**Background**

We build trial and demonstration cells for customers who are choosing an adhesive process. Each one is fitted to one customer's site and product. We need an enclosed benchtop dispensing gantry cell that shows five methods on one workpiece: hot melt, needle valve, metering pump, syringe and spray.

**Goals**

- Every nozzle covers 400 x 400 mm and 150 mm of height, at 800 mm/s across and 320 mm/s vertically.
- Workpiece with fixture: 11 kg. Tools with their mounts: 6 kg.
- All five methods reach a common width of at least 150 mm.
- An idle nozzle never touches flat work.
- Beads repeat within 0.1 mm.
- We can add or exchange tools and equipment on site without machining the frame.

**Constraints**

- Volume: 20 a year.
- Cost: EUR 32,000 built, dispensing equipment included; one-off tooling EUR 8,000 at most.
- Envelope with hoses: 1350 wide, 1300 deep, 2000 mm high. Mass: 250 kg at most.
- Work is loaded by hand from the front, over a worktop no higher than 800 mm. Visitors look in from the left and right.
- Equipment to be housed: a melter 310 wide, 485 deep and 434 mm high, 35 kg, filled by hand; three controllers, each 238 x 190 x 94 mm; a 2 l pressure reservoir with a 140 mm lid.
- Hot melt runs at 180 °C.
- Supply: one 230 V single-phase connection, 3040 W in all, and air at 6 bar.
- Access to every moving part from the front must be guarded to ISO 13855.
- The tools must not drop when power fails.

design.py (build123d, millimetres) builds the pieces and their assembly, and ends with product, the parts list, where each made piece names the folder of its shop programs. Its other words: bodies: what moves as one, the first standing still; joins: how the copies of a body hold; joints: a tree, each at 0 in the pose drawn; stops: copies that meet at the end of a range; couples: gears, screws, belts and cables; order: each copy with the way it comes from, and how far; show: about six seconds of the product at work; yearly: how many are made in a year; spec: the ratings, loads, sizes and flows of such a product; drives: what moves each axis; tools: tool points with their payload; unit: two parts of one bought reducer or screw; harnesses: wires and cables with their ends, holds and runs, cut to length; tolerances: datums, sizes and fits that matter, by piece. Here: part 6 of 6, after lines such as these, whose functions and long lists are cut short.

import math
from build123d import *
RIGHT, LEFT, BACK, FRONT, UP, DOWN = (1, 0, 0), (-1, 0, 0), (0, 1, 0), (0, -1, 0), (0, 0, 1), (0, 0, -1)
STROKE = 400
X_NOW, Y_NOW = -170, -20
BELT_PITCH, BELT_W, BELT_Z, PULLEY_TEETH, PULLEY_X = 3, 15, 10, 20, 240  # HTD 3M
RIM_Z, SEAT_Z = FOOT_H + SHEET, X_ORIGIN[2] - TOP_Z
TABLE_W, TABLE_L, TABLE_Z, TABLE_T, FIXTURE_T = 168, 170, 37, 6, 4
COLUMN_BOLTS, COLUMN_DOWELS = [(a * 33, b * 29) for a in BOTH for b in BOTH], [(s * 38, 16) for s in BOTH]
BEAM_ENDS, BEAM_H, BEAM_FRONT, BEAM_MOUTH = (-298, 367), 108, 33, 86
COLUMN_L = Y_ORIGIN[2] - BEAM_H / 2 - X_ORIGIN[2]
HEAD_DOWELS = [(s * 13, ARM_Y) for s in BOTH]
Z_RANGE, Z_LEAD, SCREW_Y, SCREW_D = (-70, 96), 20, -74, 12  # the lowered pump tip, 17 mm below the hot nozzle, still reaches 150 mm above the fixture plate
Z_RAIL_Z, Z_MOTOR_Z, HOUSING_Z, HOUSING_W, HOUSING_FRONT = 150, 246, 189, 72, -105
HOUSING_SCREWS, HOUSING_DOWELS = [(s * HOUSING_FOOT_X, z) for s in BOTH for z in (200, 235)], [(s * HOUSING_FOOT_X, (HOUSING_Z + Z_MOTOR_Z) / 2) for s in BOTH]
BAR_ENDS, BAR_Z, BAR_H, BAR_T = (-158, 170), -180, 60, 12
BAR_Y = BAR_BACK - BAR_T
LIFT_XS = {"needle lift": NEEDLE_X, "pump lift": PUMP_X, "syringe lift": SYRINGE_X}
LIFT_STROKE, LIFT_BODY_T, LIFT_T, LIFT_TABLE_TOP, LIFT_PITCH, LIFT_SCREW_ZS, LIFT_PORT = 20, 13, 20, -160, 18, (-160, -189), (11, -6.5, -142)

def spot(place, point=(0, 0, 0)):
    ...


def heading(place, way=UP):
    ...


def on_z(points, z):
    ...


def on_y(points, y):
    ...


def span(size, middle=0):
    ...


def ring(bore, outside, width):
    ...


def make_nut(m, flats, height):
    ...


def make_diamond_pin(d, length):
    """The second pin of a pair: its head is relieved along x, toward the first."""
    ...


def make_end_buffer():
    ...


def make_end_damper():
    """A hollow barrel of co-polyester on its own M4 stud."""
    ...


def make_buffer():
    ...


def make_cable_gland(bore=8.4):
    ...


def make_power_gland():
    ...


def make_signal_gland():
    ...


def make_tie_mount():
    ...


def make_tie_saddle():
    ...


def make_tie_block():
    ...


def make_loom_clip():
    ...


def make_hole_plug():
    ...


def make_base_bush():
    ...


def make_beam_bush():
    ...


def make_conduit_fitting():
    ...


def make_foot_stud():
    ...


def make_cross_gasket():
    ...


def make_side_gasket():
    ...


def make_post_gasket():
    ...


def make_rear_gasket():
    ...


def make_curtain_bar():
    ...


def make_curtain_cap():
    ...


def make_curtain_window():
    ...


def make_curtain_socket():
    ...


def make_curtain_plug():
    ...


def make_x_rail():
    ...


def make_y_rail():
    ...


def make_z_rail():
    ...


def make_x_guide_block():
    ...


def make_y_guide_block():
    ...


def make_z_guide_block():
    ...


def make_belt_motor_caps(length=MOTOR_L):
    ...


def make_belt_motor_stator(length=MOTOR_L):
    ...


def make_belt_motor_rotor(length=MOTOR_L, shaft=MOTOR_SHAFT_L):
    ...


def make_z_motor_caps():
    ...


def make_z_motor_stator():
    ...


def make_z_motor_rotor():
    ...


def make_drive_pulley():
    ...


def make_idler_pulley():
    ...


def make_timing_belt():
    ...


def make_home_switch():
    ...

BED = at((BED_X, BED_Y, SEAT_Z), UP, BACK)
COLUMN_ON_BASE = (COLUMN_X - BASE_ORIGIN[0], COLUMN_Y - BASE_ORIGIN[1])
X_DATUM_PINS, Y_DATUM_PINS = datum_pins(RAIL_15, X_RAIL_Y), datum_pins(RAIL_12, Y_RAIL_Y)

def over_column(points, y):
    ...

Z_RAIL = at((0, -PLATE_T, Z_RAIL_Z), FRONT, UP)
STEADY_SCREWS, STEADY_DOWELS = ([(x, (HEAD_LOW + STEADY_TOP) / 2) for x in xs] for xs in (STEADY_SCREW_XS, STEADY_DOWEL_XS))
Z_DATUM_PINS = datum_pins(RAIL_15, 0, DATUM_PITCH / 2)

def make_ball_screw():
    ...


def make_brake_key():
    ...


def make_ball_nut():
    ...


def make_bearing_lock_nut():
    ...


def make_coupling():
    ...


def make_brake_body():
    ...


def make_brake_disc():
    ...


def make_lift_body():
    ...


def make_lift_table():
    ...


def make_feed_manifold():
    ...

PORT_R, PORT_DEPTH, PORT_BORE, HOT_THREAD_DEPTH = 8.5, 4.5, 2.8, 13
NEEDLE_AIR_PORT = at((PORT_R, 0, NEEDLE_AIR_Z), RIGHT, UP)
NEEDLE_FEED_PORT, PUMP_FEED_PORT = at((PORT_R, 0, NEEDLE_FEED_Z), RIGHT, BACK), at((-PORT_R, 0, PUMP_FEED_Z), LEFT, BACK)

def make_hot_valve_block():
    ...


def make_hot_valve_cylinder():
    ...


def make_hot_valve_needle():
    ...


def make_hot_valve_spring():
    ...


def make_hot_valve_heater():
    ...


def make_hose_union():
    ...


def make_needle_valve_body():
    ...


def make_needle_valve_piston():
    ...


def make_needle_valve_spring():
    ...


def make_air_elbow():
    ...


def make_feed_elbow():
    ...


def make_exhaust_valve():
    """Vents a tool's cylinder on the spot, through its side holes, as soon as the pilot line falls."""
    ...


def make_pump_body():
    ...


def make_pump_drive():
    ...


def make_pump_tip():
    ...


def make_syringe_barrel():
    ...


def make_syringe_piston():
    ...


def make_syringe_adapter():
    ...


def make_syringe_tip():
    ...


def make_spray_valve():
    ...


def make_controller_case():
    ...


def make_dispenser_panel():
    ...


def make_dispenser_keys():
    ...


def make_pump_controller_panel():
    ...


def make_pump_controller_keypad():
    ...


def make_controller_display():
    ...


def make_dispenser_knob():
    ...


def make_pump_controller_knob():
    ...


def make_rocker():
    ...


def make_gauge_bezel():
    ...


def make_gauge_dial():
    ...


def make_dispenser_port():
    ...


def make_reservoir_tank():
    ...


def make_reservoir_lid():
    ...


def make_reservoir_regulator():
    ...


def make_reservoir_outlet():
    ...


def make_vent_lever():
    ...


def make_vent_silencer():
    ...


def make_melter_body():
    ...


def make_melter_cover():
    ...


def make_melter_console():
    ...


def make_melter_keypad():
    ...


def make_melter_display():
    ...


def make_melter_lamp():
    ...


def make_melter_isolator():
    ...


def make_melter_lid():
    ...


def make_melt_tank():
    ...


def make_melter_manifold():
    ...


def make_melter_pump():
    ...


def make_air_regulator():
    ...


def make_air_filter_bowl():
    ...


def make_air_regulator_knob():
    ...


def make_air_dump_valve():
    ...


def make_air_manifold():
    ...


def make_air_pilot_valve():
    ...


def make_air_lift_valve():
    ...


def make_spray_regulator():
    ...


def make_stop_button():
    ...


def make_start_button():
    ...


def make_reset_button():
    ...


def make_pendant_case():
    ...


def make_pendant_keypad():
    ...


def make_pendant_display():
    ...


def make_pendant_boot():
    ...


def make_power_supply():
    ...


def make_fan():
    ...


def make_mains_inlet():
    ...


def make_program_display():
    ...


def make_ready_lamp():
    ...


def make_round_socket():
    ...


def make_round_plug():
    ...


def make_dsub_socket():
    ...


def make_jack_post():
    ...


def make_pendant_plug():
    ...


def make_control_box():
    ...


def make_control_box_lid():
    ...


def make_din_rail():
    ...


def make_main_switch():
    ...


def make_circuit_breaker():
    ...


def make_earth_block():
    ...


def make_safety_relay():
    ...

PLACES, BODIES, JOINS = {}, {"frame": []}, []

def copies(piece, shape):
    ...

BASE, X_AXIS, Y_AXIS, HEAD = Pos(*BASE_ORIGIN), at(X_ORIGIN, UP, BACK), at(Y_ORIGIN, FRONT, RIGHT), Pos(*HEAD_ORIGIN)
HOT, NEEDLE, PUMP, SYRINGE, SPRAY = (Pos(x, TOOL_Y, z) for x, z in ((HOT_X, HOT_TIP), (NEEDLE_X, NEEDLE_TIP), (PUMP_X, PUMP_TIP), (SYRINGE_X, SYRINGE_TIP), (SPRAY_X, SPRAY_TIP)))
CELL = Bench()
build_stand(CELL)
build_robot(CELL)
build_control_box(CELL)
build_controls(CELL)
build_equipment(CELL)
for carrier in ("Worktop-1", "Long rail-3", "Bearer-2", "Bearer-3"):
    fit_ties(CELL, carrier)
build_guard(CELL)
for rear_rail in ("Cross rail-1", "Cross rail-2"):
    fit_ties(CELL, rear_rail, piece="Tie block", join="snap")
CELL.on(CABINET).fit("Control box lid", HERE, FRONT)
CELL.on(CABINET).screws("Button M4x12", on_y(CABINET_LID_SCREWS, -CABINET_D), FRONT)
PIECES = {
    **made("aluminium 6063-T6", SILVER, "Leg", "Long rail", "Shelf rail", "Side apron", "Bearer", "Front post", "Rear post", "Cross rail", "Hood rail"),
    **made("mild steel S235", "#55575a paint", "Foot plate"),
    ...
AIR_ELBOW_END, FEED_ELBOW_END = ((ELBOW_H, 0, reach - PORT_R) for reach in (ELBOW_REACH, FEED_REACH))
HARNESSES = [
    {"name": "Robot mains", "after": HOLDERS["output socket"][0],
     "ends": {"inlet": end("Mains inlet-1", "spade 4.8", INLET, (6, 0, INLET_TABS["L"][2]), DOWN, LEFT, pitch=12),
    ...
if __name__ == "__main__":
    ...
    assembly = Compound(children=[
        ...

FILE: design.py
        *copies("Foot stud", make_foot_stud()),  # Foot stud
        *copies("Cross gasket", make_cross_gasket()),  # Cross gasket
        *copies("Side gasket", make_side_gasket()),  # Side gasket
        *copies("Post gasket", make_post_gasket()),  # Post gasket
        *copies("Rear gasket", make_rear_gasket()),  # Rear gasket
        *copies("Emitter bar", make_curtain_bar()),  # Emitter bar
        *copies("Emitter cap", make_curtain_cap()),  # Emitter cap
        *copies("Emitter window", make_curtain_window()),  # Emitter window
        *copies("Emitter socket", make_curtain_socket()),  # Emitter socket
        *copies("Receiver bar", make_curtain_bar()),  # Receiver bar
        *copies("Receiver cap", make_curtain_cap()),  # Receiver cap
        *copies("Receiver window", make_curtain_window()),  # Receiver window
        *copies("Receiver socket", make_curtain_socket()),  # Receiver socket
        *copies("Curtain plug", make_curtain_plug()),  # Curtain plug
        *copies("X rail", make_x_rail()),  # X rail
        *copies("X guide block", make_x_guide_block()),  # X guide block
        *copies("Y rail", make_y_rail()),  # Y rail
        *copies("Y guide block", make_y_guide_block()),  # Y guide block
        *copies("Z rail", make_z_rail()),  # Z rail
        *copies("Z guide block", make_z_guide_block()),  # Z guide block
        *copies("Belt motor caps", make_belt_motor_caps()),  # Belt motor caps
        *copies("Belt motor stator", make_belt_motor_stator()),  # Belt motor stator
        *copies("Belt motor rotor", make_belt_motor_rotor()),  # Belt motor rotor
        *copies("Z motor caps", make_z_motor_caps()),  # Z motor caps
        *copies("Z motor stator", make_z_motor_stator()),  # Z motor stator
        *copies("Z motor rotor", make_z_motor_rotor()),  # Z motor rotor
        *copies("Drive pulley", make_drive_pulley()),  # Drive pulley
        *copies("Idler pulley", make_idler_pulley()),  # Idler pulley
        *copies("X belt", make_timing_belt()),  # X belt
        *copies("Y belt", make_timing_belt()),  # Y belt
        *copies("Ball screw", make_ball_screw()),  # Ball screw
        *copies("Ball nut", make_ball_nut()),  # Ball nut
        *copies("Bearing lock nut", make_bearing_lock_nut()),  # Bearing lock nut
        *copies("Coupling", make_coupling()),  # Coupling
        *copies("Brake body", make_brake_body()),  # Brake body
        *copies("Brake disc", make_brake_disc()),  # Brake disc
        *copies("Diamond pin 4x16", make_diamond_pin(4, 16)),  # Diamond pin 4x16
        *copies("Diamond pin 4x30", make_diamond_pin(4, 30)),  # Diamond pin 4x30
        *copies("Diamond pin 6x16", make_diamond_pin(6, 16)),  # Diamond pin 6x16
        *copies("Brake key", make_brake_key()),  # Brake key
        *copies("Home switch", make_home_switch()),  # Home switch
        *copies("End buffer", make_end_buffer()),  # End buffer
        *copies("End damper", make_end_damper()),  # End damper
        *copies("Base bush", make_base_bush()),  # Base bush
        *copies("Beam bush", make_beam_bush()),  # Beam bush
        *copies("Tie saddle", make_tie_saddle()),  # Tie saddle
        *copies("Buffer", make_buffer()),  # Buffer
        *copies("Hole plug", make_hole_plug()),  # Hole plug
        *copies("Tie mount", make_tie_mount()),  # Tie mount
        *copies("Tie block", make_tie_block()),  # Tie block
        *copies("Loom clip", make_loom_clip()),  # Loom clip
        *copies("Conduit fitting", make_conduit_fitting()),  # Conduit fitting
        *copies("Cable gland", make_cable_gland()),  # Cable gland
        *copies("Power gland", make_power_gland()),  # Power gland
        *copies("Signal gland", make_signal_gland()),  # Signal gland
        *copies("Hot valve block", make_hot_valve_block()),  # Hot valve block
        *copies("Hot valve cylinder", make_hot_valve_cylinder()),  # Hot valve cylinder
        *copies("Hot valve needle", make_hot_valve_needle()),  # Hot valve needle
        *copies("Hot valve spring", make_hot_valve_spring()),  # Hot valve spring
        *copies("Hot valve heater", make_hot_valve_heater()),  # Hot valve heater
        *copies("Hose union", make_hose_union()),  # Hose union
        *copies("Needle valve body", make_needle_valve_body()),  # Needle valve body
        *copies("Needle valve piston", make_needle_valve_piston()),  # Needle valve piston
        *copies("Needle valve spring", make_needle_valve_spring()),  # Needle valve spring
        *copies("Air elbow", make_air_elbow()),  # Air elbow
        *copies("Feed elbow", make_feed_elbow()),  # Feed elbow
        *copies("Feed manifold", make_feed_manifold()),  # Feed manifold
        *copies("Hot exhaust valve", make_exhaust_valve()),  # Hot exhaust valve
        *copies("Spray exhaust valve", make_exhaust_valve()),  # Spray exhaust valve
        *copies("Lift body", make_lift_body()),  # Lift body
        *copies("Lift table", make_lift_table()),  # Lift table
        *copies("Pump body", make_pump_body()),  # Pump body
        *copies("Pump drive", make_pump_drive()),  # Pump drive
        *copies("Pump tip", make_pump_tip()),  # Pump tip
        *copies("Syringe barrel", make_syringe_barrel()),  # Syringe barrel
        *copies("Syringe piston", make_syringe_piston()),  # Syringe piston
        *copies("Syringe adapter", make_syringe_adapter()),  # Syringe adapter
        *copies("Syringe tip", make_syringe_tip()),  # Syringe tip
        *copies("Spray valve", make_spray_valve()),  # Spray valve
        *copies("Dispenser case", make_controller_case()),  # Dispenser case
        *copies("Dispenser panel", make_dispenser_panel()),  # Dispenser panel
        *copies("Dispenser keys", make_dispenser_keys()),  # Dispenser keys
        *copies("Dispenser knob", make_dispenser_knob()),  # Dispenser knob
        *copies("Dispenser gauge", make_gauge_bezel()),  # Dispenser gauge
        *copies("Dispenser dial", make_gauge_dial()),  # Dispenser dial
        *copies("Dispenser display", make_controller_display()),  # Dispenser display
        *copies("Dispenser port", make_dispenser_port()),  # Dispenser port
        *copies("Pump controller case", make_controller_case()),  # Pump controller case
        *copies("Pump controller panel", make_pump_controller_panel()),  # Pump controller panel
        *copies("Pump controller keypad", make_pump_controller_keypad()),  # Pump controller keypad
        *copies("Pump controller display", make_controller_display()),  # Pump controller display
        *copies("Pump controller knob", make_pump_controller_knob()),  # Pump controller knob
        *copies("Rocker", make_rocker()),  # Rocker
        *copies("Reservoir tank", make_reservoir_tank()),  # Reservoir tank
        *copies("Reservoir lid", make_reservoir_lid()),  # Reservoir lid
        *copies("Reservoir regulator", make_reservoir_regulator()),  # Reservoir regulator
        *copies("Reservoir outlet", make_reservoir_outlet()),  # Reservoir outlet
        *copies("Vent lever", make_vent_lever()),  # Vent lever
        *copies("Vent silencer", make_vent_silencer()),  # Vent silencer
        *copies("Melter body", make_melter_body()),  # Melter body
        *copies("Melter cover", make_melter_cover()),  # Melter cover
        *copies("Melter console", make_melter_console()),  # Melter console
        *copies("Melter keypad", make_melter_keypad()),  # Melter keypad
        *copies("Melter display", make_melter_display()),  # Melter display
        *copies("Melter blue lamp", make_melter_lamp()),  # Melter blue lamp
        *copies("Melter red lamp", make_melter_lamp()),  # Melter red lamp
        *copies("Melter green lamp", make_melter_lamp()),  # Melter green lamp
        *copies("Melter isolator", make_melter_isolator()),  # Melter isolator
        *copies("Melter lid", make_melter_lid()),  # Melter lid
        *copies("Melt tank", make_melt_tank()),  # Melt tank
        *copies("Melter manifold", make_melter_manifold()),  # Melter manifold
        *copies("Melter pump", make_melter_pump()),  # Melter pump
        *copies("Air regulator", make_air_regulator()),  # Air regulator
        *copies("Air filter bowl", make_air_filter_bowl()),  # Air filter bowl
        *copies("Air regulator knob", make_air_regulator_knob()),  # Air regulator knob
        *copies("Air gauge", make_gauge_bezel()),  # Air gauge
        *copies("Air dial", make_gauge_dial()),  # Air dial
        *copies("Air dump valve", make_air_dump_valve()),  # Air dump valve
        *copies("Air manifold", make_air_manifold()),  # Air manifold
        *copies("Air pilot valve", make_air_pilot_valve()),  # Air pilot valve
        *copies("Air lift valve", make_air_lift_valve()),  # Air lift valve
        *copies("Spray regulator", make_spray_regulator()),  # Spray regulator
        *copies("Stop button", make_stop_button()),  # Stop button
        *copies("Stop legend", ring(16.2, 40, 0.5)),  # Stop legend
        *copies("Start button", make_start_button()),  # Start button
        *copies("Reset button", make_reset_button()),  # Reset button
        *copies("Button nut", make_nut(16, 19, 3)),  # Button nut
        *copies("Socket nut", make_nut(20, 24, 3)),  # Socket nut
        *copies("Pendant case", make_pendant_case()),  # Pendant case
        *copies("Pendant keypad", make_pendant_keypad()),  # Pendant keypad
        *copies("Pendant display", make_pendant_display()),  # Pendant display
        *copies("Pendant boot", make_pendant_boot()),  # Pendant boot
        *copies("Round socket", make_round_socket()),  # Round socket
        *copies("Round plug", make_round_plug()),  # Round plug
        *copies("Dsub socket", make_dsub_socket()),  # Dsub socket
        *copies("Jack post", make_jack_post()),  # Jack post
        *copies("Pendant plug", make_pendant_plug()),  # Pendant plug
        *copies("Power supply", make_power_supply()),  # Power supply
        *copies("Fan", make_fan()),  # Fan
        *copies("Mains inlet", make_mains_inlet()),  # Mains inlet
        *copies("Program display", make_program_display()),  # Program display
        *copies("Ready lamp", make_ready_lamp()),  # Ready lamp
        *copies("Control box", make_control_box()),  # Control box

        *copies("Control box lid", make_control_box_lid()),  # Control box lid
        *copies("Din rail", make_din_rail()),  # Din rail
        *copies("Main switch", make_main_switch()),  # Main switch
        *copies("Circuit breaker", make_circuit_breaker()),  # Circuit breaker
        *copies("Melter breaker", make_circuit_breaker()),  # Melter breaker
        *copies("Earth block", make_earth_block()),  # Earth block
        *copies("Safety relay", make_safety_relay()),  # Safety relay
    ])

BELT_LEAD = PULLEY_TEETH * BELT_PITCH
RANGES = {"X": span(STROKE, -X_NOW), "Y": span(STROKE, -Y_NOW), "Z": Z_RANGE}
BELT_AXES = (("X", X_AXIS, 1), ("Y", Y_AXIS, 2))
product = {
    "name": "Enclosed benchtop dispensing gantry cell",
    "yearly": 20,
    "pieces": PIECES,
    "bodies": BODIES,
    "joins": JOINS,
    "joints": [
        {"name": "X", "type": "slide", "on": "frame", "moves": "table", "at": spot(X_AXIS, (X_NOW, 0, BELT_Z)), "axis": BACK, "range": RANGES["X"]},
        {"name": "Y", "type": "slide", "on": "frame", "moves": "head", "at": spot(Y_AXIS, (Y_NOW, 0, BELT_Z)), "axis": RIGHT, "range": RANGES["Y"]},
        {"name": "Z", "type": "slide", "on": "head", "moves": "slide", "at": spot(HEAD * Z_RAIL), "axis": UP, "range": RANGES["Z"]},
        *[{"name": f"{axis} {wheel}", "type": "hinge", "on": "frame", "moves": f"{axis} {wheel}", "at": spot(frame, (x, 0, BELT_Z)), "axis": heading(frame)}
          for axis, frame, _ in BELT_AXES for wheel, x in (("rotor", PULLEY_X), ("idler", -PULLEY_X))],
        {"name": "Z rotor", "type": "hinge", "on": "head", "moves": "Z rotor", "at": spot(HEAD, (0, SCREW_Y, HOUSING_Z)), "axis": UP},
        *[{"name": lift, "type": "slide", "on": "slide", "moves": lift, "at": spot(HEAD, (x, BAR_Y - LIFT_BODY_T, BAR_Z)), "axis": DOWN, "range": (0, LIFT_STROKE)}
          for lift, x in LIFT_XS.items()]],
    "stops": [{"joint": axis, "at": end, "between": [carriage, f"{buffer}-{k}"]} for axis, carriage, buffer, pair in (
        ("X", "Saddle-1", "End buffer", (1, 3)), ("Y", "Y carriage-1", "End damper", (1, 2)), ("Z", "Z carriage-1", "Buffer", (2, 1))) for end, k in zip(RANGES[axis], pair)]
    + [{"joint": lift, "at": end, "between": [f"Lift table-{k}", f"Lift body-{k}"]} for k, lift in enumerate(LIFT_XS, 1) for end in (0, LIFT_STROKE)],
    "couples": [
        *[{"follows": f"{axis} rotor", "drive": axis, "ratio": -360 / BELT_LEAD, "between": [f"Drive pulley-{k}", f"Belt clamp-{k}"], "belt": f"{axis} belt-1"} for axis, _, k in BELT_AXES],
        *[{"follows": f"{axis} idler", "drive": f"{axis} rotor", "between": [f"Idler pulley-{k}", f"Drive pulley-{k}"], "belt": f"{axis} belt-1"} for axis, _, k in BELT_AXES],
        {"follows": "Z rotor", "drive": "Z", "ratio": -360 / Z_LEAD, "between": ["Ball screw-1", "Ball nut-1"], "unit": True}],
    # At 44 V and 2.8 A rms the motors keep 60% of their holding torque at full speed: 119 N on a belt, and 204 N through the ball screw (339 N at rest).
    # With the payload, the head asks 60 N at 3 m/s2 and 101 N in a protective stop; the slide asks 165 N at 3 m/s2, its turning parts included.
    "drives": [
        *[{"joint": axis, "by": [f"Belt motor stator-{k}", f"Belt motor rotor-{k}"], "rated": 65, "peak": 130, "speed": 800} for axis, _, k in BELT_AXES],
        {"joint": "Z", "by": ["Z motor stator-1", "Z motor rotor-1"], "rated": 160, "peak": 220, "speed": 320, "brake": True},
        *[{"joint": lift, "by": [f"Lift body-{k}", f"Lift table-{k}"], "rated": 15, "peak": 45, "speed": 200} for k, lift in enumerate(LIFT_XS, 1)]],
    "tools": [{"on": "Tool bar-1", "at": spot(HEAD * HOT), "payload_kg": 6},
              {"on": "Fixture plate-1", "at": spot(X_AXIS, (X_NOW, 0, TABLE_Z + TABLE_T + FIXTURE_T)), "payload_kg": 11}],
    "harnesses": HARNESSES,
    "order": CELL.steps,
    "show": [{"move": {"X": 246, "Y": 45, "Z": 20}, "seconds": 0.9}, {"move": {"Z": -62}, "seconds": 0.5}, {"move": {"Y": 165}, "seconds": 0.6, "steady": True},
             {"move": {"X": 126}, "seconds": 0.6, "steady": True}, {"move": {"Y": 45}, "seconds": 0.6, "steady": True}, {"move": {"X": 246}, "seconds": 0.6, "steady": True},
             {"move": {"X": 226, "Y": 65}, "seconds": 0.3}, {"move": {"needle lift": LIFT_STROKE}, "seconds": 0.2}, {"move": {"X": 146}, "seconds": 0.5, "steady": True},
             {"move": {"needle lift": 0}, "seconds": 0.2}, {"move": {"X": 166, "Y": -45, "Z": -52}, "seconds": 0.5}, {"move": {"pump lift": LIFT_STROKE}, "seconds": 0.2},
             {"move": {"pump lift": 0}, "seconds": 0.2}, {"move": {"X": 206, "Y": -91, "Z": -59}, "seconds": 0.4}, {"move": {"syringe lift": LIFT_STROKE}, "seconds": 0.2},
             {"move": {"syringe lift": 0}, "seconds": 0.2}, {"move": {"X": 226, "Y": -110, "Z": -45}, "seconds": 0.3}, {"move": {"X": 146}, "seconds": 0.4, "steady": True},
             {"move": {"Z": 40}, "seconds": 0.5}, {"move": {"X": 0, "Y": 0, "Z": 0}, "seconds": 0.8}],
    "tolerances": {piece: {"features": [{"at": point, "size": "H7", "position": zone} for point in dowel_holes]} for piece, zone, dowel_holes in (
        ("Base", 0.06, [(COLUMN_ON_BASE[0] + x, COLUMN_ON_BASE[1] + y, SEAT_Z - 3) for x, y in COLUMN_DOWELS] + [spot(BED, point) for point in on_z(X_DATUM_PINS, -3)]),
        ("Column", 0.04, on_z(COLUMN_DOWELS, 3) + on_z(COLUMN_DOWELS, COLUMN_L - 3)),
        ("Beam", 0.06, over_column(COLUMN_DOWELS, 3 - BEAM_H / 2) + on_z(Y_DATUM_PINS, -3)),
        ("Head plate", 0.04, [spot(Z_RAIL, point) for point in on_z(Z_DATUM_PINS, -3)] + on_y(HEAD_DOWELS + HOUSING_DOWELS + STEADY_DOWELS, -3)))},
    # the mass is an estimate: robot 42 kg, melter 35, other equipment 25, the rest frame and panes
    "spec": {"grams": 190000, "size": [1200, None, 1745], "volts": 230, "watts": 3040, "hot": {"Hot valve block-1": 180, "Melt tank-1": 180},
             "flows": [{"of": medium, "bar": 6, "in": spot(HEAD * tool * inlet * Pos(-1, 0, 0), mouth), "out": spot(HEAD * tool * inlet, (0, 0, 3 - PORT_R)), "bore": 1.5}
                       for medium, tool, inlet, mouth in (("air", NEEDLE, NEEDLE_AIR_PORT, AIR_ELBOW_END), ("adhesive", NEEDLE, NEEDLE_FEED_PORT, FEED_ELBOW_END),
                                                          ("adhesive", PUMP, PUMP_FEED_PORT, FEED_ELBOW_END))]},
}
